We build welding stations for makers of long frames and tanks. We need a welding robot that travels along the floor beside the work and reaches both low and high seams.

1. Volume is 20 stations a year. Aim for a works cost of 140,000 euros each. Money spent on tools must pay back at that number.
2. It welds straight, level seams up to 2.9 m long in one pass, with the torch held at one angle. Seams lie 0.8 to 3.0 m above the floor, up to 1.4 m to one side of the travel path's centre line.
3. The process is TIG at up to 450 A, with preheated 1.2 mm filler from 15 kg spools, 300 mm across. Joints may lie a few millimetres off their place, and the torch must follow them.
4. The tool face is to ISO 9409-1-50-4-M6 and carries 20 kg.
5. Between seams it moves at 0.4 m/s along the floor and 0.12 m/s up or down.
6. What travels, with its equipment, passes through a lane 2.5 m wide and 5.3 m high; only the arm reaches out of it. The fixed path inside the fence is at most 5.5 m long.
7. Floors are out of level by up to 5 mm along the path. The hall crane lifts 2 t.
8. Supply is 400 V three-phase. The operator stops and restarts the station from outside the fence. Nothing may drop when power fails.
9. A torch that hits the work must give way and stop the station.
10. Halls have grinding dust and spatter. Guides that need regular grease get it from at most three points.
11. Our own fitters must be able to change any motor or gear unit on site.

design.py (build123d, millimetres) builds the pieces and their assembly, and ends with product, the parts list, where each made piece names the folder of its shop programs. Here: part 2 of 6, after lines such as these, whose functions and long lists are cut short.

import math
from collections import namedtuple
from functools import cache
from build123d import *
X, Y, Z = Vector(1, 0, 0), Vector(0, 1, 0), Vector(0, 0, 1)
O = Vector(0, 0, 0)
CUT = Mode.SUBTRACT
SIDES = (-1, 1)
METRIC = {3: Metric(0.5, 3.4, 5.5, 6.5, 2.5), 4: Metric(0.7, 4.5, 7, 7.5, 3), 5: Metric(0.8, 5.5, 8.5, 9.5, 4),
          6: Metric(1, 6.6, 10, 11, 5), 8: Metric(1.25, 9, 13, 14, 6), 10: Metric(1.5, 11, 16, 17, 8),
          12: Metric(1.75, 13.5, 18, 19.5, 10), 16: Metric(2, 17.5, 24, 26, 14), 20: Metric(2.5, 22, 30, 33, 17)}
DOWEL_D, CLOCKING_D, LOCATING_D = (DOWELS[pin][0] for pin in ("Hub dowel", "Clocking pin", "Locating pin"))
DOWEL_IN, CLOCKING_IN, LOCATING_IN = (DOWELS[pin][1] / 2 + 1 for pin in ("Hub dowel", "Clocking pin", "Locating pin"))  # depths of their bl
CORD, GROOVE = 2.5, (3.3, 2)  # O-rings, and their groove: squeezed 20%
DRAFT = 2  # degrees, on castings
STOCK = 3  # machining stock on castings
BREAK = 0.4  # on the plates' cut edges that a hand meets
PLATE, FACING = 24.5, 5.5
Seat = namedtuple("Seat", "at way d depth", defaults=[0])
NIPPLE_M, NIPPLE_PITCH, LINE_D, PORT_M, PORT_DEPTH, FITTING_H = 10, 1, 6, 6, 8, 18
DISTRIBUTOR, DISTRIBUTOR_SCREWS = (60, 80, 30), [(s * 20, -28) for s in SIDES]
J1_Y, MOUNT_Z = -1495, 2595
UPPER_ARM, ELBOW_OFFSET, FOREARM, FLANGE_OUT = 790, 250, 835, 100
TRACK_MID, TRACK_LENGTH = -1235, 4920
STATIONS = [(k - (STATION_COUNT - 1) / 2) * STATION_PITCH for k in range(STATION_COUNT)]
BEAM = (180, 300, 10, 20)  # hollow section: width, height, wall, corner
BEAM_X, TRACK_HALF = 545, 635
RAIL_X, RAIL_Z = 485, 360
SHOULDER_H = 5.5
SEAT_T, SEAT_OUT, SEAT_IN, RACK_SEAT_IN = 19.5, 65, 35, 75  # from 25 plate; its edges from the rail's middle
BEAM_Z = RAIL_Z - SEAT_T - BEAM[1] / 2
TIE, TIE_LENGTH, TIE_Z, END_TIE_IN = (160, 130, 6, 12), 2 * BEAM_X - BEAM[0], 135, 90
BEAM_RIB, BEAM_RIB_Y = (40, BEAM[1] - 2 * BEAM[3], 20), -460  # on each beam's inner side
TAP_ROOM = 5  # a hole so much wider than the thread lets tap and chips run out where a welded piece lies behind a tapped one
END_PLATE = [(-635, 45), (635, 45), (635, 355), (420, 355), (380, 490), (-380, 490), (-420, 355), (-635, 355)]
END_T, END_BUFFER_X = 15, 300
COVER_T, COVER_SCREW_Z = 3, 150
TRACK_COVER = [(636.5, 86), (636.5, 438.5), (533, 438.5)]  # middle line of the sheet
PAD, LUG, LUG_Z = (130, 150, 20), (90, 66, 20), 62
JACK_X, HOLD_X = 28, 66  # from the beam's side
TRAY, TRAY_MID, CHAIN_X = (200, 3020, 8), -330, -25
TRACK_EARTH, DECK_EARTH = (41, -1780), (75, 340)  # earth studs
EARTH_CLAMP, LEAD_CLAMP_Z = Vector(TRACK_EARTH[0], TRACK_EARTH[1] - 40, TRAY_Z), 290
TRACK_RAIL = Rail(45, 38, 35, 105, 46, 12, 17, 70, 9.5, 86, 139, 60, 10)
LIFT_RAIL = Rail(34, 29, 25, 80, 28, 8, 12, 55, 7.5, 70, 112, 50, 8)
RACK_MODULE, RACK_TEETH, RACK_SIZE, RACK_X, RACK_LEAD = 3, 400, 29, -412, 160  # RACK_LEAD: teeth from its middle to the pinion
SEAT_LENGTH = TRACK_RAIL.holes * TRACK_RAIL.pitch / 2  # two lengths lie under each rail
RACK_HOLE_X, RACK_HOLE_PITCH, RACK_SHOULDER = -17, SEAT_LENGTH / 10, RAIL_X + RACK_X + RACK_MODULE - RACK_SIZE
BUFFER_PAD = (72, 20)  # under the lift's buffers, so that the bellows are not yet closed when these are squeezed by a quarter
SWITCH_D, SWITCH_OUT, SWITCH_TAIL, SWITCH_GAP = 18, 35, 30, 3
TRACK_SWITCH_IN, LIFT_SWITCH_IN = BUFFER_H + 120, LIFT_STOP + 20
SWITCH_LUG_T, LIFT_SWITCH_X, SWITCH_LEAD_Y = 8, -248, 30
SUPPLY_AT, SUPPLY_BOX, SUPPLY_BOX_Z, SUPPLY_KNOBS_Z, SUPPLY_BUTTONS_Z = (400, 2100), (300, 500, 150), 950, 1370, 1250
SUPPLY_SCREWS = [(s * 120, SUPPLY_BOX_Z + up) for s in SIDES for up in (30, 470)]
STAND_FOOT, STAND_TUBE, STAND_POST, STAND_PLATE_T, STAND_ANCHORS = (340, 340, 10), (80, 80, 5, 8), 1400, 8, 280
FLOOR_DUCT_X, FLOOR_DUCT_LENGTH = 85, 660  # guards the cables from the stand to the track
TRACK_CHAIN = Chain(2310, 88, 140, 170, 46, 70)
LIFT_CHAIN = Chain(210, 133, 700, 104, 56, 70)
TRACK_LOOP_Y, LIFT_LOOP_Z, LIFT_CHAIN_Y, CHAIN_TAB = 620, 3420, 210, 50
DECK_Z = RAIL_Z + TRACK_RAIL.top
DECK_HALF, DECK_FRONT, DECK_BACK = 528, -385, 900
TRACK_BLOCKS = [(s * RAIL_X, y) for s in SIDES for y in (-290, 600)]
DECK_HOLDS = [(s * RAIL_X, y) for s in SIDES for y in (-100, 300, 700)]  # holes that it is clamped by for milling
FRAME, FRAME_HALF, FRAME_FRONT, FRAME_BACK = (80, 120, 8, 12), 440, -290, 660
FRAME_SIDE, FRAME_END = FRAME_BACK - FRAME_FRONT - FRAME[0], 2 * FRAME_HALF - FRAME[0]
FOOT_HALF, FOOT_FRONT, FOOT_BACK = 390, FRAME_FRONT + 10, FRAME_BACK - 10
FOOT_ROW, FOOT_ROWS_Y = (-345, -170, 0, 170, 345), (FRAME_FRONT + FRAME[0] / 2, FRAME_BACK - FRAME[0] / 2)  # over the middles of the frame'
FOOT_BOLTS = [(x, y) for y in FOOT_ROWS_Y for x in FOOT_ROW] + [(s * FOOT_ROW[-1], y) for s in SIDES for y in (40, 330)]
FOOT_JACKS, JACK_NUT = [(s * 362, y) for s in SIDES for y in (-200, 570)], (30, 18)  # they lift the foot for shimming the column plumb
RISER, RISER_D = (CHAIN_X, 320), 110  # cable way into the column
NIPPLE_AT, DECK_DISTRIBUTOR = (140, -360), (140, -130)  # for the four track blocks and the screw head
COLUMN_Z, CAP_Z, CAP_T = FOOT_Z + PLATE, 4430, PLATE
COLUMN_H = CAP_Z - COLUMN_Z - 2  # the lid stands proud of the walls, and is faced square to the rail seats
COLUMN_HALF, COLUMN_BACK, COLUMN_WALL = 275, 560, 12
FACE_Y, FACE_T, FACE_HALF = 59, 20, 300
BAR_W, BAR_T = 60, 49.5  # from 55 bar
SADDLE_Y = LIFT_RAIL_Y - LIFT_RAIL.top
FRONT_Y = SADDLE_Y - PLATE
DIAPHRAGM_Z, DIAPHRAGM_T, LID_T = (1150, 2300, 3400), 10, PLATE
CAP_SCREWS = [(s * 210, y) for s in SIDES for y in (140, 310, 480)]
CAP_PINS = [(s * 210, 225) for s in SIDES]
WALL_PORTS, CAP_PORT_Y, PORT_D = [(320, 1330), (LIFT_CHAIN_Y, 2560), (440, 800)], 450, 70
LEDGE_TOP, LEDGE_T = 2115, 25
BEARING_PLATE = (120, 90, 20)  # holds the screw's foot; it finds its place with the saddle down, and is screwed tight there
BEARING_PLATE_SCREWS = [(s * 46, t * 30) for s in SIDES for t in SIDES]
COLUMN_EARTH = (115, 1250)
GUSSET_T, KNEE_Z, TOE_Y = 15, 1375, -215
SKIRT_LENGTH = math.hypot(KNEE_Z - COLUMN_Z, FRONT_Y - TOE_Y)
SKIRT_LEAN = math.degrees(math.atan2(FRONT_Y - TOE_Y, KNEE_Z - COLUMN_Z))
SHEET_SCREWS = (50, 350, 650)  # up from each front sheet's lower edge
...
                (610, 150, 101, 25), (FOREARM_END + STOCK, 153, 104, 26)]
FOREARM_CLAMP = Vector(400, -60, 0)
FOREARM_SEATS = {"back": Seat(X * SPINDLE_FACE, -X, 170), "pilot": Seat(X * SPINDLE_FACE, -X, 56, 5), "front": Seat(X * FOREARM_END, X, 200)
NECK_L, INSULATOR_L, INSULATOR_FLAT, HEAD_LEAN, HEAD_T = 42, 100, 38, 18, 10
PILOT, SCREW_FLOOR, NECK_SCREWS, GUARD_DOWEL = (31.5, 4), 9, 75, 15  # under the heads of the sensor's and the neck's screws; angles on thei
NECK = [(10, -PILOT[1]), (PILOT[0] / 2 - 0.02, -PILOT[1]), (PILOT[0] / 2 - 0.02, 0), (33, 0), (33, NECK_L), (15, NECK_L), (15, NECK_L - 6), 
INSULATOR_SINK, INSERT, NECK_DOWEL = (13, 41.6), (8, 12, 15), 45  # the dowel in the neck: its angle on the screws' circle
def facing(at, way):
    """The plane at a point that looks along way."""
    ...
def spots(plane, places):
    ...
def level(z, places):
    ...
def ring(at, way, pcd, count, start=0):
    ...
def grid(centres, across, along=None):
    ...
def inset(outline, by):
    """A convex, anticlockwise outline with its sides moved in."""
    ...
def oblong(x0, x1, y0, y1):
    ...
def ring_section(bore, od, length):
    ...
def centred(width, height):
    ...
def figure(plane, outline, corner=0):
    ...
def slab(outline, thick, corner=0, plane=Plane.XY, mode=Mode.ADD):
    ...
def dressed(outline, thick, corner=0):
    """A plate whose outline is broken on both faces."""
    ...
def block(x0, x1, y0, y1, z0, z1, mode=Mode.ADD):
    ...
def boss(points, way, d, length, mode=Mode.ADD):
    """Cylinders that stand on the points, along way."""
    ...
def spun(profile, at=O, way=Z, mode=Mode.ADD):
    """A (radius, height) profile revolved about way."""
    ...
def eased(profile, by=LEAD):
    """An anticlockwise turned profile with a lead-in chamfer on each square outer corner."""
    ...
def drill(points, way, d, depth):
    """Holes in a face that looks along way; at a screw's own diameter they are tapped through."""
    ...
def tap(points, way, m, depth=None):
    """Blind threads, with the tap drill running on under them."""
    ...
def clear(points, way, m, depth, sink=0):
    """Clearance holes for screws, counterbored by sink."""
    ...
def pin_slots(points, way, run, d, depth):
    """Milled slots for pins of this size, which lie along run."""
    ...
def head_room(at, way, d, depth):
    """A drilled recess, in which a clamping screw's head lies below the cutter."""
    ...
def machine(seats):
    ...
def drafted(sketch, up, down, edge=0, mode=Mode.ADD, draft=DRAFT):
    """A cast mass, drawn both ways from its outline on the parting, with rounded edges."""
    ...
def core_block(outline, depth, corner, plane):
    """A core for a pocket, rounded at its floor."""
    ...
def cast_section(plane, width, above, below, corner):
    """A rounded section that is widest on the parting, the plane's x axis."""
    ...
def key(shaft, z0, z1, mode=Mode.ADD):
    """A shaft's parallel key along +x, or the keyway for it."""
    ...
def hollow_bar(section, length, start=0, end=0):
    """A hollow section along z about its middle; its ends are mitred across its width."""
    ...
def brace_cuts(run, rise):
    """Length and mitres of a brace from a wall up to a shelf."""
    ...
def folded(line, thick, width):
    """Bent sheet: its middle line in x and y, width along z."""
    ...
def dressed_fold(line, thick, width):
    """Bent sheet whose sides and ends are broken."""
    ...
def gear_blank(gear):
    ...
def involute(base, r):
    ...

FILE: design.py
def toothed(gear):
    """A turned blank with 20 degree involute teeth, one of them along +x."""
    pitch = gear.module * gear.teeth / 2
    base, root, tip = pitch * math.cos(math.radians(20)), pitch - 1.25 * gear.module, pitch + 1.2 * gear.module

    def flank(r, side):
        half = (gear.module * math.pi / 2 + gear.thin) / (2 * pitch) - involute(base, pitch) + involute(base, r)
        return r * math.cos(half), side * r * math.sin(half)

    foot = max(base, root)
    with BuildSketch() as gap:
        with BuildLine():
            for side in SIDES:
                Spline(*[flank(foot + (tip - foot) * share, side) for share in (0, 0.1, 0.3, 0.6, 1)])
                if root < base:
                    Line(flank(root, side), flank(base, side))
            for r in (root, tip):
                Line(flank(r, -1), flank(r, 1))
        make_face()
    with BuildSketch() as gaps:
        with PolarLocations(0, gear.teeth, start_angle=180 / gear.teeth):
            add(gap.sketch)
    spun(gear_blank(gear))
    extrude(gaps.sketch, gear.width, dir=Z, mode=CUT)


def both_sides(place):
    return [(s * place[0], s * place[1]) for s in SIDES]


def clocking(reducer, face):
    """The place of the pin in a reducer's output face."""
    return [Vector(face) + X * (reducer.out_pcd / 2 - CLOCKING_INSET)]


def in_line(x, middle, count, pitch):
    return [(x, middle + (k - (count - 1) / 2) * pitch) for k in range(count)]


def rail_holes(rail, middle=0):
    return in_line(0, middle, rail.holes, rail.pitch)


def milled_seat(x0, x1, floor):
    """A rail's seat, from end to end."""
    block(x0, x1, -TRACK_LENGTH, TRACK_LENGTH, floor, floor + SHOULDER_H, CUT)


def track_seat(edge, shoulder):
    """A seat on the track, with its free edge and its shoulder broken."""
    by, top = math.copysign(BREAK, shoulder - edge), SEAT_T + SHOULDER_H
    cut = [(edge, SEAT_T - BREAK), (edge + by, SEAT_T), (shoulder, SEAT_T), (shoulder, top - BREAK), (shoulder + by, top), (edge, top)]
    slab(cut, SEAT_LENGTH, plane=Plane.XZ.offset(-SEAT_LENGTH / 2), mode=CUT)


def unit_feet(size, at=(0, 0)):
    return grid([at], size[0] - 60, size[1] - 2 * FEET_IN)


def distributor_screws(at):
    return [(at[0] + x, at[1] + y) for x, y in DISTRIBUTOR_SCREWS]


def block_port(rail):
    """The grease port in a block's end cap."""
    return Seat(Vector(0, rail.block_l / 2, (rail.h + rail.top - 8) / 2), Y, PORT_M, PORT_DEPTH)


def chain_screws(chain, x, y):
    return [(x + s * chain.width / 4, y) for s in SIDES]


# ======== Track ========

def make_track_beam():
    with BuildPart() as beam:
        hollow_bar(BEAM, TRACK_LENGTH)
        drill([(BEAM[0] / 2, COVER_SCREW_Z - BEAM_Z, z) for z in STATIONS], X, 8, BEAM[2])
        drill([(RAIL_X - BEAM_X, BEAM[1] / 2, z) for _, z in rail_holes(TRACK_RAIL)], Y, TRACK_RAIL.m + TAP_ROOM, BEAM[2])
    return beam.part


def make_beam_rib():
    width, height, thick = BEAM_RIB
    with BuildPart() as rib:
        slab(oblong(0, width, -height / 2, height / 2), thick)
        chamfer(rib.edges().filter_by(Axis.Z).group_by(Axis.X)[-1], 10)
    return rib.part


def make_rail_seat():
    with BuildPart() as seat:
        dressed(oblong(-SEAT_IN, SEAT_OUT, -SEAT_LENGTH / 2, SEAT_LENGTH / 2), SEAT_T + SHOULDER_H)
        track_seat(-SEAT_IN, TRACK_RAIL.w / 2)
        drill(level(SEAT_T, in_line(0, 0, TRACK_RAIL.holes // 2, TRACK_RAIL.pitch)), Z, TRACK_RAIL.m, SEAT_T)
    return seat.part


def make_rack_seat():
    with BuildPart() as seat:
        dressed(oblong(-SEAT_OUT, RACK_SEAT_IN, -SEAT_LENGTH / 2, SEAT_LENGTH / 2), SEAT_T + SHOULDER_H)
        track_seat(-SEAT_OUT, TRACK_RAIL.w / 2)
        track_seat(RACK_SEAT_IN, RACK_SHOULDER)
        drill(level(SEAT_T, in_line(0, 0, TRACK_RAIL.holes // 2, TRACK_RAIL.pitch)), Z, TRACK_RAIL.m, SEAT_T)
        drill(level(SEAT_T, in_line(RAIL_X + RACK_X + RACK_HOLE_X, 0, round(SEAT_LENGTH / RACK_HOLE_PITCH), RACK_HOLE_PITCH)), Z, 8, SEAT_T)
    return seat.part


def make_cross_tie():
    with BuildPart() as tie:
        hollow_bar(TIE, TIE_LENGTH)
    return tie.part


def make_end_plate():
    with BuildPart() as plate:
        dressed(END_PLATE, END_T, 8)
        drill([(s * END_BUFFER_X, DECK_Z + PLATE / 2, END_T) for s in SIDES], Z, 12, END_T)
        drill([(0, LEAD_CLAMP_Z, END_T)], Z, 8, END_T)
    return plate.part


def switch_lug(reach):
    with BuildPart() as lug:
        slab(oblong(-SWITCH_D, SWITCH_D, 0, reach + SWITCH_D), SWITCH_LUG_T)
        fillet(lug.edges().filter_by(Axis.Z).group_by(Axis.Y)[-1], 12)
        drill([(0, reach, SWITCH_LUG_T)], Z, SWITCH_D, SWITCH_LUG_T)
    return lug.part


def make_switch_lug():
    return switch_lug(LIFT_SWITCH_IN)


def make_long_switch_lug():
    return switch_lug(TRACK_SWITCH_IN)


def make_foot_lug():
    with BuildPart() as lug:
        slab(oblong(0, LUG[0], -LUG[1] / 2, LUG[1] / 2), LUG[2])
        chamfer(lug.edges().filter_by(Axis.Z).group_by(Axis.X)[-1], 14)
        drill([(JACK_X, 0, LUG[2])], Z, 20, LUG[2])
        clear([(HOLD_X, 0, LUG[2])], Z, 16, LUG[2])
    return lug.part


def make_floor_pad():
    with BuildPart() as pad:
        slab(oblong(-15, PAD[0] - 15, -PAD[1] / 2, PAD[1] / 2), PAD[2], 10)
        drill([(HOLD_X, 0, PAD[2])], Z, 16, PAD[2])
        clear([(HOLD_X, s * 52, PAD[2]) for s in SIDES], Z, 16, PAD[2])  # for the floor's anchors
    return pad.part


def make_track_cover():
    with BuildPart() as cover:
        dressed_fold(TRACK_COVER, COVER_T, TRACK_LENGTH)
        clear([(TRACK_HALF + COVER_T, COVER_SCREW_Z, z) for z in STATIONS], X, 8, COVER_T)
    return cover.part


def make_chain_tray():
    with BuildPart() as tray:
        dressed(centred(*TRAY[:2]), TRAY[2], 8)
        drill(level(TRAY[2], chain_screws(TRACK_CHAIN, 0, TRACK_LOOP_Y - TRACK_CHAIN.fixed - CHAIN_TAB - TRAY_MID)), Z, 6, TRAY[2])
        drill([(TRACK_EARTH[0] - CHAIN_X, TRACK_EARTH[1] - TRAY_MID, TRAY[2])], Z, 6, TRAY[2])
        drill([(EARTH_CLAMP.X - CHAIN_X, EARTH_CLAMP.Y - TRAY_MID, TRAY[2])], Z, 8, TRAY[2])
    return tray.part


def make_stand_foot():
    thick = STAND_FOOT[2]
    with BuildPart() as foot:
        dressed(centred(*STAND_FOOT[:2]), thick, 15)
        clear(level(thick, grid([(0, 0)], STAND_ANCHORS)), Z, 12, thick)  # for the floor's anchors
    return foot.part


def make_stand_post():
    with BuildPart() as post:
        hollow_bar(STAND_TUBE, STAND_POST)
    return post.part


def make_stand_plate():
    width, height = SUPPLY_BOX[:2]
    with BuildPart() as plate:
        dressed(oblong(-width / 2, width / 2, SUPPLY_BOX_Z, SUPPLY_BOX_Z + height), STAND_PLATE_T, 8)
        clear(level(STAND_PLATE_T, SUPPLY_SCREWS), Z, 8, STAND_PLATE_T)
    return plate.part


def make_floor_duct():
    with BuildPart() as duct:
        hollow_bar(DUCT, FLOOR_DUCT_LENGTH)
    return duct.part


# ======== Carriage ========

DECK_SEAT = Seat(Vector(*PINION_AT), -Z, TRAVEL_BOX.pilot + 1, PLATE)  # with play to set the mesh


def make_deck():
    with BuildPart() as deck:
        dressed(oblong(-DECK_HALF, DECK_HALF, DECK_FRONT, DECK_BACK), PLATE, 10)
        clear(level(PLATE, grid(TRACK_BLOCKS, TRACK_RAIL.grid)), Z, TRACK_RAIL.block_m, PLATE)
        machine({"gearbox": DECK_SEAT})
        drill(ring((*PINION_AT, PLATE), -Z, TRAVEL_BOX.pcd, 4), Z, TRAVEL_BOX.m, PLATE)
        drill([(*RISER, PLATE)], Z, RISER_D, PLATE)
        drill(level(PLATE, chain_screws(TRACK_CHAIN, CHAIN_X, TRACK_LOOP_Y - TRACK_CHAIN.moving - CHAIN_TAB)), Z, 6, PLATE)
        drill(level(PLATE, [DECK_EARTH, *distributor_screws(DECK_DISTRIBUTOR)]), Z, 6, PLATE)
        drill([(*NIPPLE_AT, PLATE)], Z, NIPPLE_M, PLATE)
        for at in level(0, DECK_HOLDS):
            head_room(at, -Z, HOLD_D, 5)
        clear(level(0, DECK_HOLDS), -Z, 6, PLATE)
    return deck.part


def make_frame_side():
    with BuildPart() as tube:
        hollow_bar(FRAME, FRAME_SIDE, -45, 45)
    return tube.part


def make_frame_end():
    with BuildPart() as tube:
        hollow_bar(FRAME, FRAME_END, -45, 45)
        drill([(0, FRAME[1] / 2, z) for z in FOOT_ROW], Y, 20 + TAP_ROOM, FRAME[2])
    return tube.part


def make_carriage_table():
    with BuildPart() as table:
        dressed(inset(oblong(-FRAME_HALF, FRAME_HALF, FRAME_FRONT, FRAME_BACK), 6), PLATE, 10)
        drill(level(PLATE, FOOT_BOLTS), Z, 20, PLATE)
        drill([(*RISER, PLATE)], Z, RISER_D, PLATE)
    return table.part


# ======== Column ========

COLUMN_ROOM = oblong(COLUMN_WALL - COLUMN_HALF, COLUMN_HALF - COLUMN_WALL, FACE_Y + FACE_T, COLUMN_BACK - COLUMN_WALL)
SKIRT = Pos(0, TOE_Y, COLUMN_Z) * Rot(90 - SKIRT_LEAN, 0, 0)
SHEET_HOLES = [(s * (FACE_HALF - GUSSET_T / 2), v) for s in SIDES for v in SHEET_SCREWS]


def make_column_foot():
    with BuildPart() as foot:
        dressed(oblong(-FOOT_HALF, FOOT_HALF, FOOT_FRONT, FOOT_BACK), PLATE, 15)
        clear(level(PLATE, FOOT_BOLTS), Z, 20, PLATE)
        drill(level(PLATE, FOOT_JACKS), Z, 20, PLATE)
        drill([(*RISER, PLATE)], Z, RISER_D, PLATE)
    return foot.part


def make_column_face():
    with BuildPart() as plate:
        dressed(oblong(-FACE_HALF, FACE_HALF, 0, COLUMN_H), FACE_T)
        drill([(SWITCH_PORT.at.X, SWITCH_PORT.at.Z - COLUMN_Z, FACE_T)], Z, SWITCH_PORT.d, FACE_T)
    return plate.part


def make_column_right_wall():
    with BuildPart() as wall:
        dressed(oblong(FACE_Y + FACE_T, COLUMN_BACK, 0, COLUMN_H), COLUMN_WALL)
        drill([(y, z - COLUMN_Z, COLUMN_WALL) for y, z in WALL_PORTS], Z, PORT_D, COLUMN_WALL)
    return wall.part


def make_column_left_wall():
    with BuildPart() as wall:
        add(make_column_right_wall())
        chain = chain_screws(LIFT_CHAIN, LIFT_CHAIN_Y, LIFT_LOOP_Z - LIFT_CHAIN.fixed - CHAIN_TAB - COLUMN_Z)
        valve = [(VALVE_AT[0], VALVE_AT[1] - COLUMN_Z + s * (VALVE_BOX[2] / 2 + 12)) for s in SIDES]
        drill(level(COLUMN_WALL, [*chain, *valve, (COLUMN_EARTH[0], COLUMN_EARTH[1] - COLUMN_Z)]), Z, 6, COLUMN_WALL)
    return wall.part


def make_column_back():
    with BuildPart() as plate:
        slab(oblong(COLUMN_WALL - COLUMN_HALF, COLUMN_HALF - COLUMN_WALL, 0, COLUMN_H), COLUMN_WALL)
    return plate.part


def make_column_diaphragm():
    with BuildPart() as plate:
        slab(COLUMN_ROOM, DIAPHRAGM_T)
        slab(inset(COLUMN_ROOM, 80), DIAPHRAGM_T, 60, mode=CUT)
    return plate.part


def make_column_lid():
    with BuildPart() as lid:
        slab(COLUMN_ROOM, LID_T)
        drill(level(LID_T, CAP_SCREWS), Z, 16, LID_T)
        drill(level(LID_T, CAP_PINS), Z, LOCATING_D, LID_T)
        drill([(0, CAP_PORT_Y, LID_T)], Z, PORT_D, LID_T)
    return lid.part


CAP_SEAT = Seat(Vector(0, SCREW_Y, CAP_T), Z, 100, CAP_T)


def make_column_cap():
    half = [(FACE_HALF, FRONT_Y), (FACE_HALF, FACE_Y + FACE_T), (COLUMN_HALF, LIFTING_Y), (COLUMN_HALF, COLUMN_BACK)]
    with BuildPart() as cap:
        dressed(half + [(-x, y) for x, y in half[::-1]], CAP_T, 6)
        clear(level(CAP_T, CAP_SCREWS), Z, 16, CAP_T)
        drill(level(CAP_T, CAP_PINS), Z, LOCATING_D, CAP_T)
        machine({"screw head": CAP_SEAT})
        drill([(0, CAP_PORT_Y, CAP_T)], Z, PORT_D, CAP_T)
        clear([(x, SCREW_Y + y, CAP_T) for x, y in HEAD_SCREWS], Z, 10, CAP_T)
        drill([(LIFT_SWITCH_X, SWITCH_LEAD_Y, CAP_T)], Z, SWITCH_PORT.d, CAP_T)
        tap([(x, FRONT_Y, LIP_IN) for x in LIP_X], -Y, 6)
    return cap.part


def make_rail_bar():
    with BuildPart() as bar:
        slab(centred(BAR_W, LIFT_RAIL.holes * LIFT_RAIL.pitch), BAR_T + SHOULDER_H)
        milled_seat(-BAR_W / 2, LIFT_RAIL.w / 2, BAR_T)
        tap(level(BAR_T, rail_holes(LIFT_RAIL)), Z, LIFT_RAIL.m)
    return bar.part


def make_gusset():
    top, knee = LEDGE_TOP - LEDGE_T - COLUMN_Z, KNEE_Z - COLUMN_Z
    slope = Vector(FRONT_Y - TOE_Y, knee).normalized()
    with BuildPart() as gusset:
        dressed([(FACE_Y, 0), (FACE_Y, top), (FRONT_Y, top), (FRONT_Y, knee), (TOE_Y, 0)], GUSSET_T)
        tap([(FRONT_Y, knee + v, GUSSET_T / 2) for v in SHEET_SCREWS], -X, 6)
        tap([Vector(TOE_Y, 0, GUSSET_T / 2) + slope * v for v in SHEET_SCREWS], Z.cross(slope), 6)
    return gusset.part


def make_ledge():
    with BuildPart() as ledge:
        dressed(oblong(-FACE_HALF, FACE_HALF, FRONT_Y, FACE_Y), LEDGE_T)
        drill([(0, SCREW_Y, LEDGE_T)], Z, 40, LEDGE_T)
        drill([(x, SCREW_Y + y, LEDGE_T) for x, y in BEARING_PLATE_SCREWS], Z, 11, LEDGE_T)
        drill([(LIFT_SWITCH_X, SWITCH_LEAD_Y, LEDGE_T)], Z, SWITCH_PORT.d, LEDGE_T)
        tap([(x, FRONT_Y, LEDGE_T - LIP_IN) for x in LIP_X], -Y, 6)
    return ledge.part


FOOT_SEAT = Seat(Z * BEARING_PLATE[2], Z, BEARINGS["Floating bearing"].od, BEARING_PLATE[2])


def make_bearing_plate():
    thick = BEARING_PLATE[2]
    with BuildPart() as plate:
        slab(centred(*BEARING_PLATE[:2]), thick, 8)
        machine({"bearing": FOOT_SEAT})
        drill(level(thick, BEARING_PLATE_SCREWS), Z, 8, thick)
    return plate.part


def make_buffer_pad():
    side, thick = BUFFER_PAD
    with BuildPart() as pad:
        slab(centred(side, side), thick, 12)
        drill([Z * thick], Z, 12, thick)
    return pad.part


def make_front_sheet():
    with BuildPart() as sheet:
        dressed(oblong(-FACE_HALF, FACE_HALF, 1, LEDGE_TOP - LEDGE_T - KNEE_Z), COVER_T, 3)
        clear(level(COVER_T, SHEET_HOLES), Z, 6, COVER_T)
    return sheet.part


def make_skirt_sheet():
    with BuildPart() as sheet:
        dressed(oblong(-FACE_HALF, FACE_HALF, 12, SKIRT_LENGTH - 1), COVER_T, 3)
        clear(level(COVER_T, SHEET_HOLES), Z, 6, COVER_T)
    return sheet.part


def make_lifting_lug():
    with BuildPart() as lug:
        slab(LIFTING_LUG, 20)
        fillet(lug.edges().filter_by(Axis.Z).group_by(Axis.X)[-1], 46)
        drill([(*LUG_EYE, 20)], Z, 50, 20)
    return lug.part


def make_cable_duct():
    with BuildPart() as duct:
        hollow_bar(DUCT, DUCT_LENGTH)
    return duct.part


def make_shelf_arm():
    with BuildPart() as arm:
        hollow_bar(SHELF_TUBE, SHELF_ARM)
    return arm.part


def make_shelf_edge():
    with BuildPart() as edge:
        hollow_bar(SHELF_TUBE, SHELF_BACK - SHELF_FRONT)
    return edge.part


def brace(section, run, rise):
    with BuildPart() as tube:
        hollow_bar(section, *brace_cuts(run, rise))
    return tube.part


def make_left_brace():
    return brace(SHELF_TUBE, *LEFT_BRACE)


def make_right_brace():
    return brace(SHELF_TUBE, *RIGHT_BRACE)


def make_top_brace():
    return brace(SHELF_TUBE, *TOP_BRACE)


def make_controller_shelf():
    with BuildPart() as shelf:
        dressed(oblong(10 - SHELF_OUT, -FACE_HALF - 10, EYE_Y[0] - EYE_T, SHELF_BACK), SHELF_T, 8)
        clear(level(SHELF_T, unit_feet(CABINET, CABINET_AT)), Z, 8, SHELF_T)
    return shelf.part


def make_welding_shelf():
    with BuildPart() as shelf:
        dressed(oblong(FACE_HALF + 10, SHELF_OUT - 10, SHELF_FRONT + 10, SHELF_BACK), SHELF_T, 8)
        clear(level(SHELF_T, unit_feet(SOURCE, SOURCE_AT) + unit_feet(COOLER, COOLER_AT)), Z, 8, SHELF_T)
    return shelf.part


TOP_SHELF_LINE = [(SHELF_FRONT + TOP_SHELF[1], -SHELF_T / 2), (SHELF_FRONT, -SHELF_T / 2), (SHELF_FRONT, -TOP_SHELF_LIP)]
TOP_SHELF_X = COLUMN_HALF + TOP_SHELF[0] / 2


def make_top_shelf():
    with BuildPart() as shelf:
        dressed_fold(TOP_SHELF_LINE, SHELF_T, TOP_SHELF[0])
        clear([(y, 0, x - TOP_SHELF_X) for x, y in unit_feet(HOT_WIRE, HOT_WIRE_AT)], Y, 8, SHELF_T)
    return shelf.part


def make_shelf_eye():
    with BuildPart() as eye:
        slab(oblong(-40, 40, 0, 80), EYE_T)
        fillet(eye.edges().filter_by(Axis.Z).group_by(Axis.Y)[-1], 38)
        drill([(0, 42, EYE_T)], Z, 46, EYE_T)
    return eye.part


# ======== Saddle and boom ========

NUT_SCREWS = [(NUT_PCD / 2 * math.cos(math.radians(a)), NUT_PCD / 2 * math.sin(math.radians(a))) for a in NUT_ANGLES]
NUT_SEAT = Seat(O, -Z, NUT_D, BRACKET[2])


def make_saddle():
    half, edge, land = SADDLE_LAND
    with BuildPart() as saddle:
        slab(oblong(-SADDLE_HALF, SADDLE_HALF, 0, SADDLE_H), PLATE, 6)
        block(-half, half, edge, SADDLE_H, -land, 0)
        clear(level(PLATE, grid(LIFT_BLOCKS, LIFT_RAIL.grid)), Z, LIFT_RAIL.block_m, PLATE, 10)
        clear(level(PLATE, BRACKET_SCREWS), Z, 12, PLATE, 13)
        drill(level(PLATE, ROOT_BOLTS), Z, 16, PLATE)
        drill(level(PLATE, ROOT_PINS), Z, LOCATING_D, LOCATING_IN)
        tap([(x, z, PLATE) for x in LIP_X for z in (LIP_IN, SADDLE_H - LIP_IN)], Z, 6)
        drill([(*SADDLE_NIPPLE, PLATE)], Z, NIPPLE_M, PLATE)
        drill(level(PLATE, distributor_screws(SADDLE_DISTRIBUTOR)), Z, 6, PLATE + land)
    return saddle.part


def make_stop_bar():
    with BuildPart() as bar:
        slab(oblong(-STOP_BAR[0] / 2, STOP_BAR[0] / 2, 0, STOP_BAR[1]), STOP_BAR[2])
        slab(oblong(-42, 42, 15, 2 * STOP_BAR[1]), STOP_BAR[2], 30, mode=CUT)
    return bar.part


def make_nut_bracket():
    front = SADDLE_Y - SCREW_Y
    with BuildPart() as bracket:
        slab(oblong(-BRACKET[0] / 2, BRACKET[0] / 2, front, front + BRACKET[1]), BRACKET[2])
        machine({"nut": NUT_SEAT})
        tap(level(0, NUT_SCREWS), -Z, 8)
        tap([(x, front, z) for x, z in BRACKET_SCREWS], -Y, 12)
    return bracket.part


def make_screw_head():
    with BuildPart() as head:
        spun(eased(SCREW_HEAD))
        tap(level(0, HEAD_SCREWS), -Z, 10)
        tap(ring(Z * HEAD_H, Z, ANGLE_BOX_PCD, 4, 45), Z, 8)
        cable_hole(HEAD_INLET)
        grease_ports([HEAD_RELIEF])
    return head.part


def make_boom_root():
    with BuildPart() as root:
        dressed(oblong(-ROOT_HALF, ROOT_HALF, ROOT_FROM, ROOT_TO), PLATE, 20)
        clear(level(PLATE, ROOT_BOLTS), Z, 16, PLATE)
        drill(level(0, ROOT_PINS), -Z, LOCATING_D, LOCATING_IN)
    return root.part


def make_boom_right_side():
    with BuildPart() as side:
        dressed(BOOM_SIDE, BOOM_T)
        drill([(y, z - MOUNT_Z, BOOM_T) for y, z in SIDE_CLAMPS], Z, 8, BOOM_T)
    return side.part


def make_hose_arm():
    length, height, thick = HOSE_ARM
    with BuildPart() as arm:
        slab(oblong(BOOM_HALF, BOOM_HALF + length, -height / 2, height / 2), thick)
        fillet(arm.edges().filter_by(Axis.Z).group_by(Axis.X)[-1], 20)
        chamfer(arm.faces().filter_by(Plane.XY).edges(), BREAK)
        drill([(x, 0, thick) for x in ARM_CLAMPS_X], Z, 8, thick)
    return arm.part


def make_boom_left_side():
    with BuildPart() as side:
        dressed(BOOM_SIDE, BOOM_T)
        drill([(*BOOM_PORT, BOOM_T)], Z, PORT_D, BOOM_T)
        drill([(REGULATOR_Y, z - MOUNT_Z, BOOM_T) for z in REGULATOR_ARM_Z], Z, 8, BOOM_T)
        drill([(y, z - MOUNT_Z, BOOM_T) for y, z in CABLE_HOOD_SCREWS], Z, 6, BOOM_T)
    return side.part


def make_cable_hood():
    front, back = CABLE_HOOD_Y
    with BuildPart() as hood:
        dressed_fold(CABLE_HOOD, COVER_T, back - front)
        clear([(-BOOM_HALF, z, (front + back) / 2 - y) for y, z in CABLE_HOOD_SCREWS], X, 6, COVER_T)
    return hood.part


def make_cable_hood_end():
    (x, top), (_, bottom) = CABLE_HOOD[2:]
    with BuildPart() as end:
        slab(oblong(x - COVER_T / 2, -BOOM_HALF - 1, bottom, top + COVER_T / 2), COVER_T, 2 * COVER_T)
    return end.part


def make_boom_top():
    with BuildPart() as top:
        folded(BOOM_TOP, BOOM_T, 2 * (BOOM_HALF - BOOM_T))
    return top.part

def make_boom_bottom():
    with BuildPart() as bottom:
        folded(BOOM_BOTTOM, BOOM_T, 2 * (BOOM_HALF - BOOM_T))
        drill([(BOOM_EXIT_Y, PLATE + BOOM_T, 0)], Y, RISER_D, BOOM_T)
        for places, d in ((grid([(0, 0)], BASE_BOLTS), 16), (both_sides(BASE_PIN[::-1]), LOCATING_D)):  # over the pad's threads and pins
            drill([(J1_Y + y, PLATE + BOOM_T, x) for x, y in places], Y, d + TAP_ROOM, BOOM_T)
    return bottom.part


def make_boom_rib():
    room = oblong(BOOM_T - BOOM_HALF, BOOM_HALF - BOOM_T, PLATE + BOOM_T, BOOM_TOP[0][1] - BOOM_T / 2)
    with BuildPart() as rib:
        slab(room, BOOM_T)
        slab(inset(room, 45), BOOM_T, 40, mode=CUT)
    return rib.part


def make_boom_pad():
    with BuildPart() as pad:
        dressed(centred(BOOM_PAD, BOOM_PAD), PLATE, 8)
        drill(level(PLATE, grid([(0, 0)], BASE_BOLTS)), Z, 16, PLATE)
        drill(level(PLATE, both_sides(BASE_PIN[::-1])), Z, LOCATING_D, PLATE)
        tap([(BOOM_PAD / 2, HOSE_EYE_Y, PLATE / 2)], X, 8)
    return pad.part


def make_platform():
    with BuildPart() as platform:
        dressed(PLATFORM, PLATFORM_T, 3)
        clear(level(PLATFORM_T, unit_feet(FEEDER, FEEDER_AT)), Z, 8, PLATFORM_T)
    return platform.part


def make_platform_beam():
    with BuildPart() as beam:
        hollow_bar(SHELF_TUBE, PLATFORM_BEAM)
    return beam.part


def make_spool_post():
    hub = DRUM_AT[2] - PLATFORM_Z - PLATFORM_T
    with BuildPart() as post:
        slab(oblong(-60, 60, 0, hub + 50), 10)
        fillet(post.edges().filter_by(Axis.Z).group_by(Axis.Y)[-1], 30)
        chamfer(post.faces().filter_by(Plane.XY).edges(), BREAK)
        clear([(0, hub + s * 20, 10) for s in SIDES], Z, 8, 10)
    return post.part


def make_spool_stay():
    return brace(STAY_TUBE, *STAY)


def make_chain_post():
    screws = LIFT_LOOP_Z - LIFT_CHAIN.moving - CHAIN_TAB - PLATFORM_Z - PLATFORM_T
    with BuildPart() as post:
        slab(oblong(-65, 65, 0, screws + 30), 10)
        drill(level(10, chain_screws(LIFT_CHAIN, 0, screws)), Z, 6, 10)
    return post.part


def make_regulator_arm():
    with BuildPart() as arm:
        dressed_fold(REGULATOR_ARM, *REGULATOR_STRIP)
        clear([(-BOOM_HALF, z, 0) for z in REGULATOR_ARM_Z], X, 8, 8)
        clear([(x, REGULATOR_ARM[1][1] + 4, 0) for x in REGULATOR_X], Y, 8, 8)
    return arm.part


# ======== Arm: each casting is its skin, less its cored room, then machined ========

def side_plane(y=0):
    """The plane of (x, z) outlines; it looks toward the upper arm's side."""
    return Plane.XZ.offset(-y)


def cover_screws(screws, seam, under=0):
    """Each screw of a motor cover: its place on the cover's outside, or so far under it, and the way it faces."""
    return [(Vector(x, seam + SPIGOT / 2, z) - way * (2 + under), way) for x, z, way in screws]


def cable_hole(seat):
    drill([seat.at + seat.way * 2], seat.way, seat.d, seat.depth + 2)


def grease_ports(ports):
    for port in ports:
        drill([port.at + port.way * 6], port.way, port.d, 6 + 1.5 * port.d)
        drill([port.at], port.way, port.d - METRIC[port.d].pitch, port.depth)


def tub(outline, seam, floor):
    """The cast wall round a motor."""
    drafted(figure(side_plane(), outline, 24), floor, 0, 10)
    drafted(figure(side_plane(), outline, 24), 0, seam + SPIGOT)


def cover_seat(outline, seam):
    """The outline that a motor cover slips over."""
    by = 2 + SHELL + COVER_PLAY
    return figure(side_plane(seam + SPIGOT), inset(outline, by), 24 - by)


def rebate(outline, seam):
    with BuildPart() as cut:
        slab(inset(outline, -2), SPIGOT, 26, side_plane(seam + SPIGOT))
        extrude(cover_seat(outline, seam), SPIGOT, dir=-Y, mode=CUT)
    add(cut.part, mode=CUT)


def motor_cover(outline, seam, end, screws):
    """A tapering hood with a chamfered crown."""
    for wall, mode in ((0, Mode.ADD), (SHELL, CUT)):
        rows = [(seam, 2), (seam + SPIGOT + 4, 2), (end - 20 - wall / 2, 6), (end - 6 - wall, 12), (end - wall, 21)]
        loft([figure(side_plane(y), inset(outline, by + wall), max(24 - by - wall, 8)) for y, by in rows], ruled=True, mode=mode)
    for at, way in cover_screws(screws, seam):
        clear([at], way, 5, SHELL)


@cache
def base_skin():
    sole = Plane.XY.offset(-STOCK)
    with BuildPart() as skin:
        spun([(0, -STOCK), (181, -STOCK), (163, BASE_H - 6), (159, BASE_H + STOCK), (0, BASE_H + STOCK)])
        drafted(figure(sole, centred(BASE_SIDE - 7, BASE_SIDE - 7)), BASE_H + 20, 0, mode=Mode.INTERSECT)  # four flats
        drafted(figure(sole, centred(BASE_SIDE, BASE_SIDE), 22), BASE_FOOT + 2 * STOCK, 0, 4)
        drafted(figure(sole, oblong(BASE_BACK - 5.5, -110, -96, 96), 12), PANEL_Z + 82, 0, 4, draft=1)  # connector box
    return skin.part


@cache
def base_room():
    with BuildPart() as room:
        spun([(0, -30), (152, -30), (152, 0), (146, BASE_DECK - 18), (131, BASE_DECK - STOCK), (50, BASE_DECK - STOCK), (48, BASE_DECK + 5),
              (27, BASE_DECK + 5), (27, BASE_H + 30), (0, BASE_H + 30)])
        slab(centred(*PANEL_WINDOW), 110, 10, facing((-110, 0, PANEL_Z), -X))
    return room.part


PANEL_FACE = Plane(BASE_SEATS["panel"].at, x_dir=-Y, z_dir=-X)


def make_base():
    with BuildPart() as base:
        add(base_skin())
        add(base_room(), mode=CUT)
        machine(BASE_SEATS)
        feet = level(BASE_FOOT + STOCK, grid([(0, 0)], BASE_BOLTS))
        clear(feet, Z, 16, BASE_FOOT + STOCK)
        drill(feet, Z, 32, STOCK)
        clear(ring(Z * (BASE_H - 3), -Z, J1_REDUCER.out_pcd, J1_REDUCER.out_n), Z, J1_REDUCER.out_m, BASE_H - BASE_DECK)
        tap(spots(facing((-STOP_R, 0, BASE_H), Z), STOP_SCREWS), Z, STOP_M, 15)
        pin_slots(clocking(J1_REDUCER, BASE_SEATS["pipe"].at), Z, X, CLOCKING_D, CLOCKING_IN)
        drill(level(0, both_sides(BASE_PIN)), -Z, LOCATING_D, LOCATING_IN)
        tap([BASE_CLAMP], -Z, 8, 14)
        tap(spots(PANEL_FACE, PANEL_SCREWS), -X, 6)
    return base.part


def make_stop_lug():
    thick = STOP_LUG[2]
    with BuildPart() as lug:
        slab(centred(*STOP_LUG[:2]), thick, 3)
        drill([Z * thick], Z, STOP_PIN[2], thick)
        clear(level(thick, STOP_SCREWS), Z, STOP_M, thick, STOP_M)
    return lug.part


def make_connector_plate():
    thick = PANEL[2]
    with BuildPart() as plate:
        slab(centred(*PANEL[:2]), thick, 8)
        clear(level(thick, PANEL_SCREWS), Z, 6, thick)
        slab(centred(*POWER_WINDOW), thick, 2, Plane(SOCKETS[0]), CUT)
        drill(level(thick, SOCKETS[1:]), Z, SOCKET_D + 0.4, thick)
        drill(level(thick, grid(SOCKETS[:1], *POWER_GRID) + BATTERY_SCREWS), Z, 4, thick)
        drill([(BATTERY_AT[0] + x, BATTERY_AT[1] + y, thick) for x, y in BOARD_HOLES], Z, 3, thick)
        drill([(*PANEL_EARTH, thick)], Z, 4, thick)
        cable_hole(BATTERY_LEAD)
    return plate.part


def battery_pad(end, pole):
    """A pad of the board's two sockets: end 1 takes the battery, end -1 feeds the encoders; pole 1 is plus."""
    return end * 25, pole * 1.25


def make_battery_board():
    with BuildPart() as board:
        slab(centred(*BOARD[:2]), BOARD[2])
        drill(level(BOARD[2], BOARD_HOLES), Z, 3.2, BOARD[2])
    return board.part


def make_cable_pipe():
    with BuildPart() as pipe:
        spun(eased(PIPE))
    return pipe.part


@cache
def turret_skin():
    face = STOCK - J2_CASE_Y
    with BuildPart() as skin:
        spun(TURRET_DISC)
        boss([(-J1_CENTRES, 0, TURRET_Z - STOCK)], Z, 172, J1_MOTOR_Z - TURRET_Z + 2 * STOCK)
        drafted(figure(side_plane(), TURRET_WEB, 18), 92, 54, 10)
        tub(SHOULDER_TUB, J2_SEAM_Y, 40)
        spun([(0, 0), (125, 0), (125 - face * math.tan(math.radians(DRAFT)), face), (0, face)], J2_AT, -Y)
        spun([(0, 0), (125, 0), (116, 30), (0, 30)], J2_AT, Y)
        drafted(figure(side_plane(), oblong(TURRET_EYE.X - 19, TURRET_EYE.X + 19, 620, TURRET_EYE.Z + STOCK), 8), 84, 12)  # rib for the lifting eye
    return skin.part


@cache
def turret_room():
    with BuildPart() as room:
        spun([(0, 235), (108, 235), (108, 325), (26, 325), (26, 385), (0, 385)])  # gear room and harness way
        boss([(-J1_CENTRES, 0, J1_GEAR_Z - 2)], Z, 96, 90)
        with BuildPart() as pocket:
            boss([(-J1_CENTRES, 0, J1_GEAR_Z)], -Z, *END_POCKET)
            fillet(pocket.edges().sort_by(Axis.Z)[0], 5)
        core_block(inset(SHOULDER_TUB, 15), 125, 12, side_plane(J2_MOTOR_Y + STOCK + 125))
        core_block(oblong(-18, 184, 358, 420), 54, 14, side_plane(40))
        core_block(oblong(-14, 182, 360, 398), 80, 14, side_plane(4))
        core_block(oblong(126, 180, 302, 385), 110, 14, side_plane(38))
        spun([(0, 10), (51, 10), (51, 43), (92, 43), (92, 135), (0, 135)], J2_AT, -Y)
    return room.part


def make_turret():
    with BuildPart() as turret:
        add(turret_skin())
        add(turret_room(), mode=CUT)
        machine(TURRET_SEATS)
        rebate(SHOULDER_TUB, J2_SEAM_Y)
        tap(ring(Z * TURRET_Z, -Z, J1_REDUCER.pcd, J1_REDUCER.n, 15), -Z, J1_REDUCER.m, 19)
        tap(spots(facing((STOP_R, 0, TURRET_Z), -Z), STOP_SCREWS), -Z, STOP_M, 15)
        tap([TURRET_CLAMP], Y, 8, 14)
        grease_ports(TURRET_GREASE)
        for at in level(TURRET_Z, TURRET_HOLDS):
            head_room(at, -Z, HOLD_D, 10)
            clear([at], -Z, 6, 80)
        tap(ring(J1_MOTOR_AT, Z, LARGE.pcd, 4, 45), Z, LARGE.m)
        tap(ring(J2_AT + Y * J2_CASE_Y, -Y, J2_REDUCER.pcd, J2_REDUCER.n, 15), -Y, J2_REDUCER.m)
        tap(ring(J2_AT + Y * J2_MOTOR_Y, Y, LARGE.pcd, 4, 45), Y, LARGE.m)
        tap([TURRET_EYE], Z, 10, 19)
        for at, way in cover_screws(SHOULDER_SCREWS, J2_SEAM_Y, SHELL):
            drill([at], way, 5, 12)
    return turret.part


def make_shoulder_cover():
    with BuildPart() as cover:
        motor_cover(SHOULDER_TUB, J2_SEAM_Y, J2_COVER_Y, SHOULDER_SCREWS)
        cable_hole(SHOULDER_OUTLET)
        x, y, z = SHOULDER_OUTLET.at
        block(x - 5, x + 10, J2_SEAM_Y, y, z - SHOULDER_SLOT / 2, z + SHOULDER_SLOT / 2, CUT)
    return cover.part


def arm_beam(rows, wall=0):
    loft([cast_section(Plane((x, ARM_PARTING, z)), width - 2 * wall, inner - ARM_PARTING - wall, ARM_PARTING - outer - wall, 16 - wall)
          for z, x, width, inner, outer in rows])


@cache
def upper_arm_skin():
    with BuildPart() as skin:
        arm_beam(ARM_ROWS)
        for port in ARM_PORTS:  # collars for the grommets
            spun([(0, -14), (port.d / 2 + 12, -14), (port.d / 2 + 5, 0), (0, 0)], port.at, port.way)
        for z, d, outer, recess in ARM_HUBS:
            r, face, back = d / 2, -ARM_FACE - STOCK, -outer
            spun([(0, face), (r - 1.5, face), (r, -ARM_PARTING), (r - 1, back - 9), (r - 4, back - 3), (r - 10, back), (0, back)], Z * z, -Y)
            floor = STOCK - ARM_SCREWS_Y
            spun([(0, floor), (recess / 2 - 3, floor), (recess / 2 + 4, floor + 45), (0, floor + 45)], Z * z, -Y, CUT)
    return skin.part


@cache
def upper_arm_room():
    with BuildPart() as room:
        arm_beam(ARM_ROWS[1:-1], ARM_WALL)
        for port in ARM_PORTS:
            boss([(port.at.X, ARM_PARTING, port.at.Z)], Y, port.d, 75)
        boss([(x, ARM_PARTING, z) for x, z in ARM_PLUGS], Y, ARM_PLUG_D - 2 * STOCK, 75)
    return room.part


def make_upper_arm():
    with BuildPart() as arm:
        add(upper_arm_skin())
        add(upper_arm_room(), mode=CUT)
        machine(UPPER_ARM_SEATS)
        drill([(x, ARM_PLUG_Y, z) for x, z in ARM_PLUGS], Y, ARM_PLUG_D, 2 * ARM_WALL)
        for z, reducer in ((0, J2_REDUCER), (UPPER_ARM, J3_REDUCER)):
            clear(ring((0, ARM_SCREWS_Y, z), -Y, reducer.out_pcd, reducer.out_n), -Y, reducer.out_m, ARM_FACE - ARM_SCREWS_Y)
            pin_slots(clocking(reducer, (0, ARM_OUTPUT_Y, z)), Y, X, CLOCKING_D, CLOCKING_IN)
        for x, z in ARM_HOLDS:
            clear([(x, ARM_OUTPUT_Y, z)], Y, 6, ARM_OUTPUT_Y - ARM_SCREWS_Y)
            for y, way in ((ARM_OUTPUT_Y, Y), (ARM_SCREWS_Y, -Y)):
                head_room((x, y, z), way, HOLD_D, 5)
    return arm.part


@cache
def elbow_skin():
    wide, flat, high = J4_HEX
    hexagon = [(s * y, s * z) for s in SIDES for y, z in ((wide, 0), (flat, high), (0, high + 1.5), (-flat, high))]
    back, face = J4_BACK - STOCK, STOCK - J3_CASE_Y
    with BuildPart() as skin:
        loft([figure(facing(J4_AT + X * x, X), inset(hexagon, by), corner)
              for x, by, corner in ((back, 0, 20), (235, 0, 20), (J4_FRONT + STOCK, 12, 50))], ruled=True)
        with BuildPart():  # round the pinion
            slab([(-62, -50), (-38, -121), (0, -124), (38, -121), (62, -50)], 60, 12, facing(J4_AT + X * back, X))
            slab([(0, -70), (back + 47, -70), (back + 50, 0), (back + 47, 70), (0, 70)], ELBOW_OFFSET, mode=Mode.INTERSECT)
        drafted(figure(side_plane(), ELBOW_WEB, 16), 46, 36, 10)
        tub(ELBOW_TUB, J3_SEAM_Y, 58)
        spun([(0, 0), (88, 0), (84.5, face), (0, face)], O, -Y)
    return skin.part


@cache
def elbow_room():
    with BuildPart() as room:
        spun([(0, 80), (62, 80), (62, 143), (43, 143), (43, 169), (35, 169), (35, 176), (50, 176), (62, 186), (62, 240), (56, 272), (43, 282),
              (43, 350), (0, 350)], J4_AT, X)
        boss([(80, 0, ELBOW_OFFSET - J4_CENTRES)], X, 58, 67)
        core_block(inset(ELBOW_TUB, 14), 125, 12, side_plane(J3_MOTOR_Y + STOCK + 125))
        core_block([(135, 20), (172, 10), (256, 160), (170, 160), (135, 90)], 58, 10, side_plane(25))
        spun([(0, 35), (36, 35), (36, 56), (20, 56), (20, 64), (62, 64), (62, 135), (0, 135)], O, -Y)
    return room.part


def make_elbow():
    with BuildPart() as elbow:
        add(elbow_skin())
        add(elbow_room(), mode=CUT)
        machine(ELBOW_SEATS)
        rebate(ELBOW_TUB, J3_SEAM_Y)
        grease_ports(ELBOW_GREASE)
        tap(ring(Y * J3_CASE_Y, -Y, J3_REDUCER.pcd, J3_REDUCER.n, 15), -Y, J3_REDUCER.m)
        tap(ring(Y * J3_MOTOR_Y, Y, MEDIUM.pcd, 4, 45), Y, MEDIUM.m)
        tap(spots(facing(J4_AT + X * J4_BACK, X), GEAR_COVER_SCREWS), -X, 6)
        drill(spots(facing(J4_AT + X * J4_BACK, X), GEAR_COVER_DOWELS), -X, DOWEL_D, DOWEL_IN)
        for at, way in cover_screws(ELBOW_SCREWS, J3_SEAM_Y, SHELL):
            drill([at], way, 5, 12)
        cable_hole(ELBOW_INLET)
        cable_hole(TOOL_GLAND)
    return elbow.part


def make_elbow_cover():
    with BuildPart() as cover:
        motor_cover(ELBOW_TUB, J3_SEAM_Y, J3_COVER_Y, ELBOW_SCREWS)
        cable_hole(ELBOW_OUTLET)
        x, y, z = ELBOW_OUTLET.at
        block(x - ELBOW_SLOT / 2, x + ELBOW_SLOT / 2, J3_SEAM_Y, y, z, ELBOW_OFFSET, CUT)
    return cover.part


GEAR_COVER_SEATS = {"seal": Seat(Z * GEAR_COVER_T, Z, 62, 8), "tail": Seat(Z * (GEAR_COVER_T - 8), Z, 48, GEAR_COVER_T - 8),
                    "bush": Seat(Vector(ECCENTRIC, -J4_CENTRES, 0), -Z, BUSH_D, GEAR_COVER_T)}
BUSH_SEAT = Seat(Vector(-ECCENTRIC, 0, -BUSH_COLLAR[1]), -Z, J4_BOX.pilot, BUSH_COLLAR[1] + GEAR_COVER_T)


def make_gear_cover():
    with BuildPart() as cover:
        slab(GEAR_COVER, GEAR_COVER_T, 18)
        machine(GEAR_COVER_SEATS)
        clear(level(0, GEAR_COVER_SCREWS), -Z, 6, GEAR_COVER_T, 6.5)
        drill(ring((0, -J4_CENTRES, GEAR_COVER_T), Z, J4_BOX.pcd, 4, 45), Z, J4_BOX.m, GEAR_COVER_T)
        drill(level(GEAR_COVER_T, GEAR_COVER_DOWELS[:1]), Z, DOWEL_D, GEAR_COVER_T)
        pin_slots(level(GEAR_COVER_T, GEAR_COVER_DOWELS[1:]), Z, X, DOWEL_D, GEAR_COVER_T)
    return cover.part


def make_eccentric_bush():
    with BuildPart() as bush:
        spun(eased(BUSH))
        machine({"gearbox": BUSH_SEAT})
        with BuildSketch():
            for angle in BUSH_SLOTS:
                with BuildLine(mode=Mode.PRIVATE):
                    middle = CenterArc(O, J4_BOX.pcd / 2, angle - BUSH_SWING, 2 * BUSH_SWING)
                SlotArc(middle, BUSH_SLOT)
            for angle in BUSH_NOTCHES:
                with Locations(Rot(0, 0, angle) * Pos(BUSH_COLLAR[0] / 2, 0)):
                    SlotOverall(2 * BUSH_NOTCH_DEPTH, BUSH_SLOT)
        extrude(amount=-BUSH_COLLAR[1], mode=CUT)
    return bush.part


def make_spindle_spacer():
    with BuildPart() as spacer:
        spun(eased(ring_section(*SPINDLE_SPACER), 0.3))
    return spacer.part


def make_spindle():
    with BuildPart() as spindle:
        spun(eased(SPINDLE))
        clear(ring(Z * (SPINDLE_FACE - 14), Z, SPINDLE_PCD, 8), -Z, 6, 14, 7)
        with Locations(SPINDLE_KEY_SEAT.location):
            add(make_key(*SPINDLE_KEY), mode=CUT)
    return spindle.part


def forearm_tube(wall=0):
    loft([cast_section(facing(X * x, X), width - 2 * wall, height / 2 - wall, height / 2 - wall, corner - wall)
          for x, width, height, corner in FOREARM_ROWS])


@cache
def forearm_skin():
    with BuildPart() as skin:
        forearm_tube()
    return skin.part


@cache
def forearm_room():
    with BuildPart() as room:
        forearm_tube(FOREARM_WALL)
        block(SPINDLE_FACE + 20, FOREARM_END - 18, -90, 90, -90, 90, Mode.INTERSECT)
        spun([(0, 0), (14, 0), (9, 14), (0, 14)], FOREARM_CLAMP, Y, CUT)  # boss for the hose clamp
        boss([X * (SPINDLE_FACE - 35)], X, 42, 60)
        slab(centred(128, 80), 60, 8, facing(X * (FOREARM_END - 22), X))
    return room.part


def make_forearm():
    front = facing(X * FOREARM_END, X)
    with BuildPart() as forearm:
        add(forearm_skin())
        add(forearm_room(), mode=CUT)
        machine(FOREARM_SEATS)
        tap(ring(X * SPINDLE_FACE, X, SPINDLE_PCD, 8), -X, 6)
        tap(spots(front, WRIST_SCREWS), X, 5, 13)
        drill(spots(front, WRIST_DOWELS), X, 6, 10)
        drill([FOREARM_CLAMP - Y], -Y, 8, 16)
    return forearm.part


MOTOR_PLATE_SEATS = {f"pilot {k + 1}": Seat(at, -Z, SMALL.pilot, SMALL.pilot_h + GROOVE[1]) for k, at in enumerate(level(0, both_sides(WRIST_MOTOR)))}


def make_motor_plate():
    thick = MOTOR_PLATE_T
    with BuildPart() as plate:
        slab(centred(*WRIST_SECTION[:2]), thick, WRIST_SECTION[2])
        machine(MOTOR_PLATE_SEATS)
        for place in (WRIST_MOTOR, WRIST_SHAFT):
            drill(level(thick, both_sides(place)), Z, *GEAR_POCKET)
        drill(level(thick, both_sides(WRIST_MOTOR)), Z, 28, thick)
        drill(level(thick, both_sides(WRIST_SHAFT)), Z, *NUT_POCKET)
        clear(level(thick, WRIST_SCREWS), Z, 5, thick)
        drill(level(thick, WRIST_DOWELS), Z, 6, thick)
        for at in level(0, both_sides(WRIST_MOTOR)):
            tap(ring(at, Z, SMALL.pcd, 4, 45), -Z, SMALL.m)
        grease_ports(MOTOR_PLATE_GREASE)
    return plate.part


def make_keeper_plate():
    with BuildPart() as plate:
        slab(centred(*WRIST_SECTION[:2]), KEEPER_T, WRIST_SECTION[2])
        drill(level(KEEPER_T, both_sides(WRIST_SHAFT)), Z, KEEPER_HOLE, KEEPER_T)
        drill(level(KEEPER_T, both_sides(WRIST_SHAFT)), Z, *KEEPER_RECESS)
        clear(level(KEEPER_T, WRIST_SCREWS), Z, 5, KEEPER_T)
        drill(level(KEEPER_T, WRIST_DOWELS), Z, DOWEL_D, KEEPER_T)
    return plate.part


@cache
def fork_skin():
    high, r, back = WRIST_SECTION[1] / 2 + 1, CHEEK_D / 2 + 3, FORK_BACK - 40
    with BuildPart() as skin:
        with BuildSketch(side_plane(), mode=Mode.PRIVATE) as side:
            with BuildLine():
                Polyline((0, r), (back, high), (back, -high), (0, -r))
                ThreePointArc((0, -r), (r, 0), (0, r))
            make_face()
        drafted(side.sketch, WRIST_SECTION[0] / 2, WRIST_SECTION[0] / 2)
        # the forearm's round corners run out along the cheeks
        loft([figure(facing(X * x, X), centred(width, height), corner) for x, width, height, corner in
              ((FORK_BACK - STOCK, 151.5, 107, 28), (-45, 146, 112, 14), (r + 5, 145, 120, 6))], ruled=True, mode=Mode.INTERSECT)
    return skin.part


@cache
def fork_room():
    with BuildPart() as room:
        slab(oblong(FORK_THROAT, 85, -FORK_GAP, FORK_GAP), 160, 6, Plane.XY.offset(-80))
        for s in SIDES:  # bosses for the seals
            spun([(0, CHEEK_SEAL_Y), (CHEEK_BOSS_D / 2, CHEEK_SEAL_Y), (CHEEK_BOSS_D / 2 + 3, FORK_GAP), (0, FORK_GAP)], O, Y * s, CUT)
    return room.part


def make_fork():
    back = facing(X * FORK_BACK, X)
    with BuildPart() as fork:
        add(fork_skin())
        add(fork_room(), mode=CUT)
        machine(FORK_SEATS)
        shafts = spots(back, both_sides(WRIST_SHAFT))
        machine({k: Seat(at, -X, *PINION_BORES["thrust"]) for k, at in enumerate(shafts)})
        for bore in ("relief", "needles", "head"):
            drill(shafts, -X, *PINION_BORES[bore])
        clear(spots(facing(X * FORK_THROAT, X), WRIST_SCREWS), X, 5, FORK_THROAT - FORK_BACK, THROAT_SINK)
        drill(spots(back, WRIST_DOWELS), -X, DOWEL_D, 11)
        grease_ports(FORK_GREASE)
        for s in SIDES:
            tap(ring(Y * s * CHEEK_Y, Y * s, CHEEK_PCD, 4, 45), Y * s, 4)
    return fork.part


def make_cheek_spacer():
    with BuildPart() as spacer:
        spun(ring_section(*CHEEK_SPACER))
    return spacer.part


def make_cheek_cover():
    with BuildPart() as cover:
        spun(eased(CHEEK_COVER))
        clear(ring(Z * COVER_RIM, Z, CHEEK_PCD, 4, 45), Z, 4, COVER_RIM)
    return cover.part


@cache
def wrist_housing_skin():
    half = HOUSING_HALF + STOCK
    with BuildPart() as skin:
        spun([(0, -half), (40, -half), (42, 0), (40, half), (0, half)], O, Y)
        boss([O], X, NOSE_D, HOUSING_SEATS["nose"].at.X + STOCK)
    return skin.part


@cache
def wrist_housing_room():
    with BuildPart() as room:
        boss([X * -21], X, MITRE_ROOM.d - 2 * STOCK, NOSE_X + 21)
        boss([O], Y, CROSS_CORE, 2 * HOUSING_HALF)
    return room.part

def make_wrist_housing():
    with BuildPart() as housing:
        add(wrist_housing_skin())
        machine(HOUSING_SEATS)
        drill([MITRE_ROOM.at], *MITRE_ROOM[1:])
        grease_ports(HOUSING_GREASE)
        tap(ring(HOUSING_SEATS["nose"].at, X, NOSE_PCD, 6, 30), X, 4, 11)
        drill(spots(facing(-Y * RING_HUBS["J5"], -Y), HUB_SCREWS), -Y, 6, 15)
        pin_slots(spots(facing(-Y * RING_HUBS["J5"], -Y), HUB_DOWELS), -Y, Z, DOWEL_D, DOWEL_IN)
    return housing.part


def make_nose_sleeve():
    with BuildPart() as sleeve:
        spun(eased(NOSE_SLEEVE))
        clear(ring(Z * NOSE_FACE, Z, NOSE_PCD, 6, 30), Z, 4, NOSE_FACE - SLEEVE_X)
    return sleeve.part


def make_nose_shim():
    with BuildPart() as shim:
        boss([O], Z, NOSE_D, SHIM_T)
        drill([O], -Z, SLEEVE_D + 0.4, SHIM_T)
        clear(ring(Z * SHIM_T, Z, NOSE_PCD, 6, 30), Z, 4, SHIM_T)
    return shim.part


def make_hub_shim():
    with BuildPart() as shim:
        boss([O], Z, HUB_D - 2, SHIM_T)
        clear(level(SHIM_T, HUB_SCREWS + HUB_DOWELS), Z, 6, SHIM_T)
    return shim.part


def make_retainer():
    with BuildPart() as retainer:
        spun(eased(RETAINER, 0.3))
        clear(ring(Z * RETAINER_T, Z, NOSE_PCD, 6, 30), Z, 4, RETAINER_T, 4)
    return retainer.part


def make_flange():
    with BuildPart() as flange:
        spun(eased(FLANGE))
        drill(ring(O, Z, FLANGE_PCD, 4, 45), Z, 6, 8)
        drill([(0, FLANGE_PCD / 2, 0)], Z, FLANGE_DOWEL, 8)
        clear(level(-11, OUTPUT_SCREWS), Z, 6, 17)
        pin_slots(level(OUTPUT_JOINT_X - FLANGE_OUT, OUTPUT_DOWELS), -Z, Y, DOWEL_D, DOWEL_IN)
    return flange.part


def keyed_gear(gear):
    with BuildPart() as wheel:
        toothed(gear)
        key(gear.bore, 0, max(z for r, z in gear_blank(gear)), CUT)
    return wheel.part


def make_travel_pinion():
    return keyed_gear(TRAVEL_PINION)


def make_j1_pinion():
    return keyed_gear(J1_PINION)


def make_end_washer():
    with BuildPart() as washer:
        spun(eased(END_WASHER, 0.3))
    return washer.part


def make_j1_gear():
    with BuildPart() as wheel:
        toothed(J1_GEAR)
        clear(ring(Z * J1_GEAR.width, Z, J1_GEAR_PCD, 6), Z, 6, J1_GEAR.width)
    return wheel.part


def make_j4_pinion():
    return keyed_gear(J4_PINION)


def make_j4_gear():
    with BuildPart() as wheel:
        add(keyed_gear(J4_GEAR))
        drill(ring(O, Z, PULLER_PCD, 2, 90), -Z, PULLER_M, J4_GEAR.width)
    return wheel.part


def make_wrist_pinion():
    with BuildPart() as pinion:
        add(keyed_gear(WRIST_PINION))
        drill([SET_SCREW.at], *SET_SCREW[1:])
    return pinion.part


def make_wrist_gear():
    return keyed_gear(WRIST_GEAR)


def make_bearing_spacer():
    with BuildPart() as spacer:
        spun(ring_section(*SPACER))
    return spacer.part


def make_keeper_shim():
    with BuildPart() as shim:
        spun(ring_section(*KEEPER_SHIM))
    return shim.part


# ======== Welding head ========

def make_tool_neck():
    with BuildPart() as neck:
        spun(eased(NECK))
        clear(ring(Z * NECK_L, Z, FLANGE_PCD, 4, NECK_SCREWS), Z, 6, NECK_L, NECK_L - SCREW_FLOOR)
        tap(ring(Z * NECK_L, Z, FLANGE_PCD, 4, 15), Z, 6)
        pin_slots(ring(O, Z, FLANGE_PCD, 1, GUARD_DOWEL), -Z, X.rotate(Axis.Z, GUARD_DOWEL), DOWEL_D, DOWEL_IN)
        drill(ring(Z * NECK_L, Z, FLANGE_PCD, 1, NECK_DOWEL), Z, DOWEL_D, DOWEL_IN)
    return neck.part


def on_flat(places):
    return [Vector(-INSULATOR_FLAT, v, INSULATOR_L / 2 + u) for u, v in places]
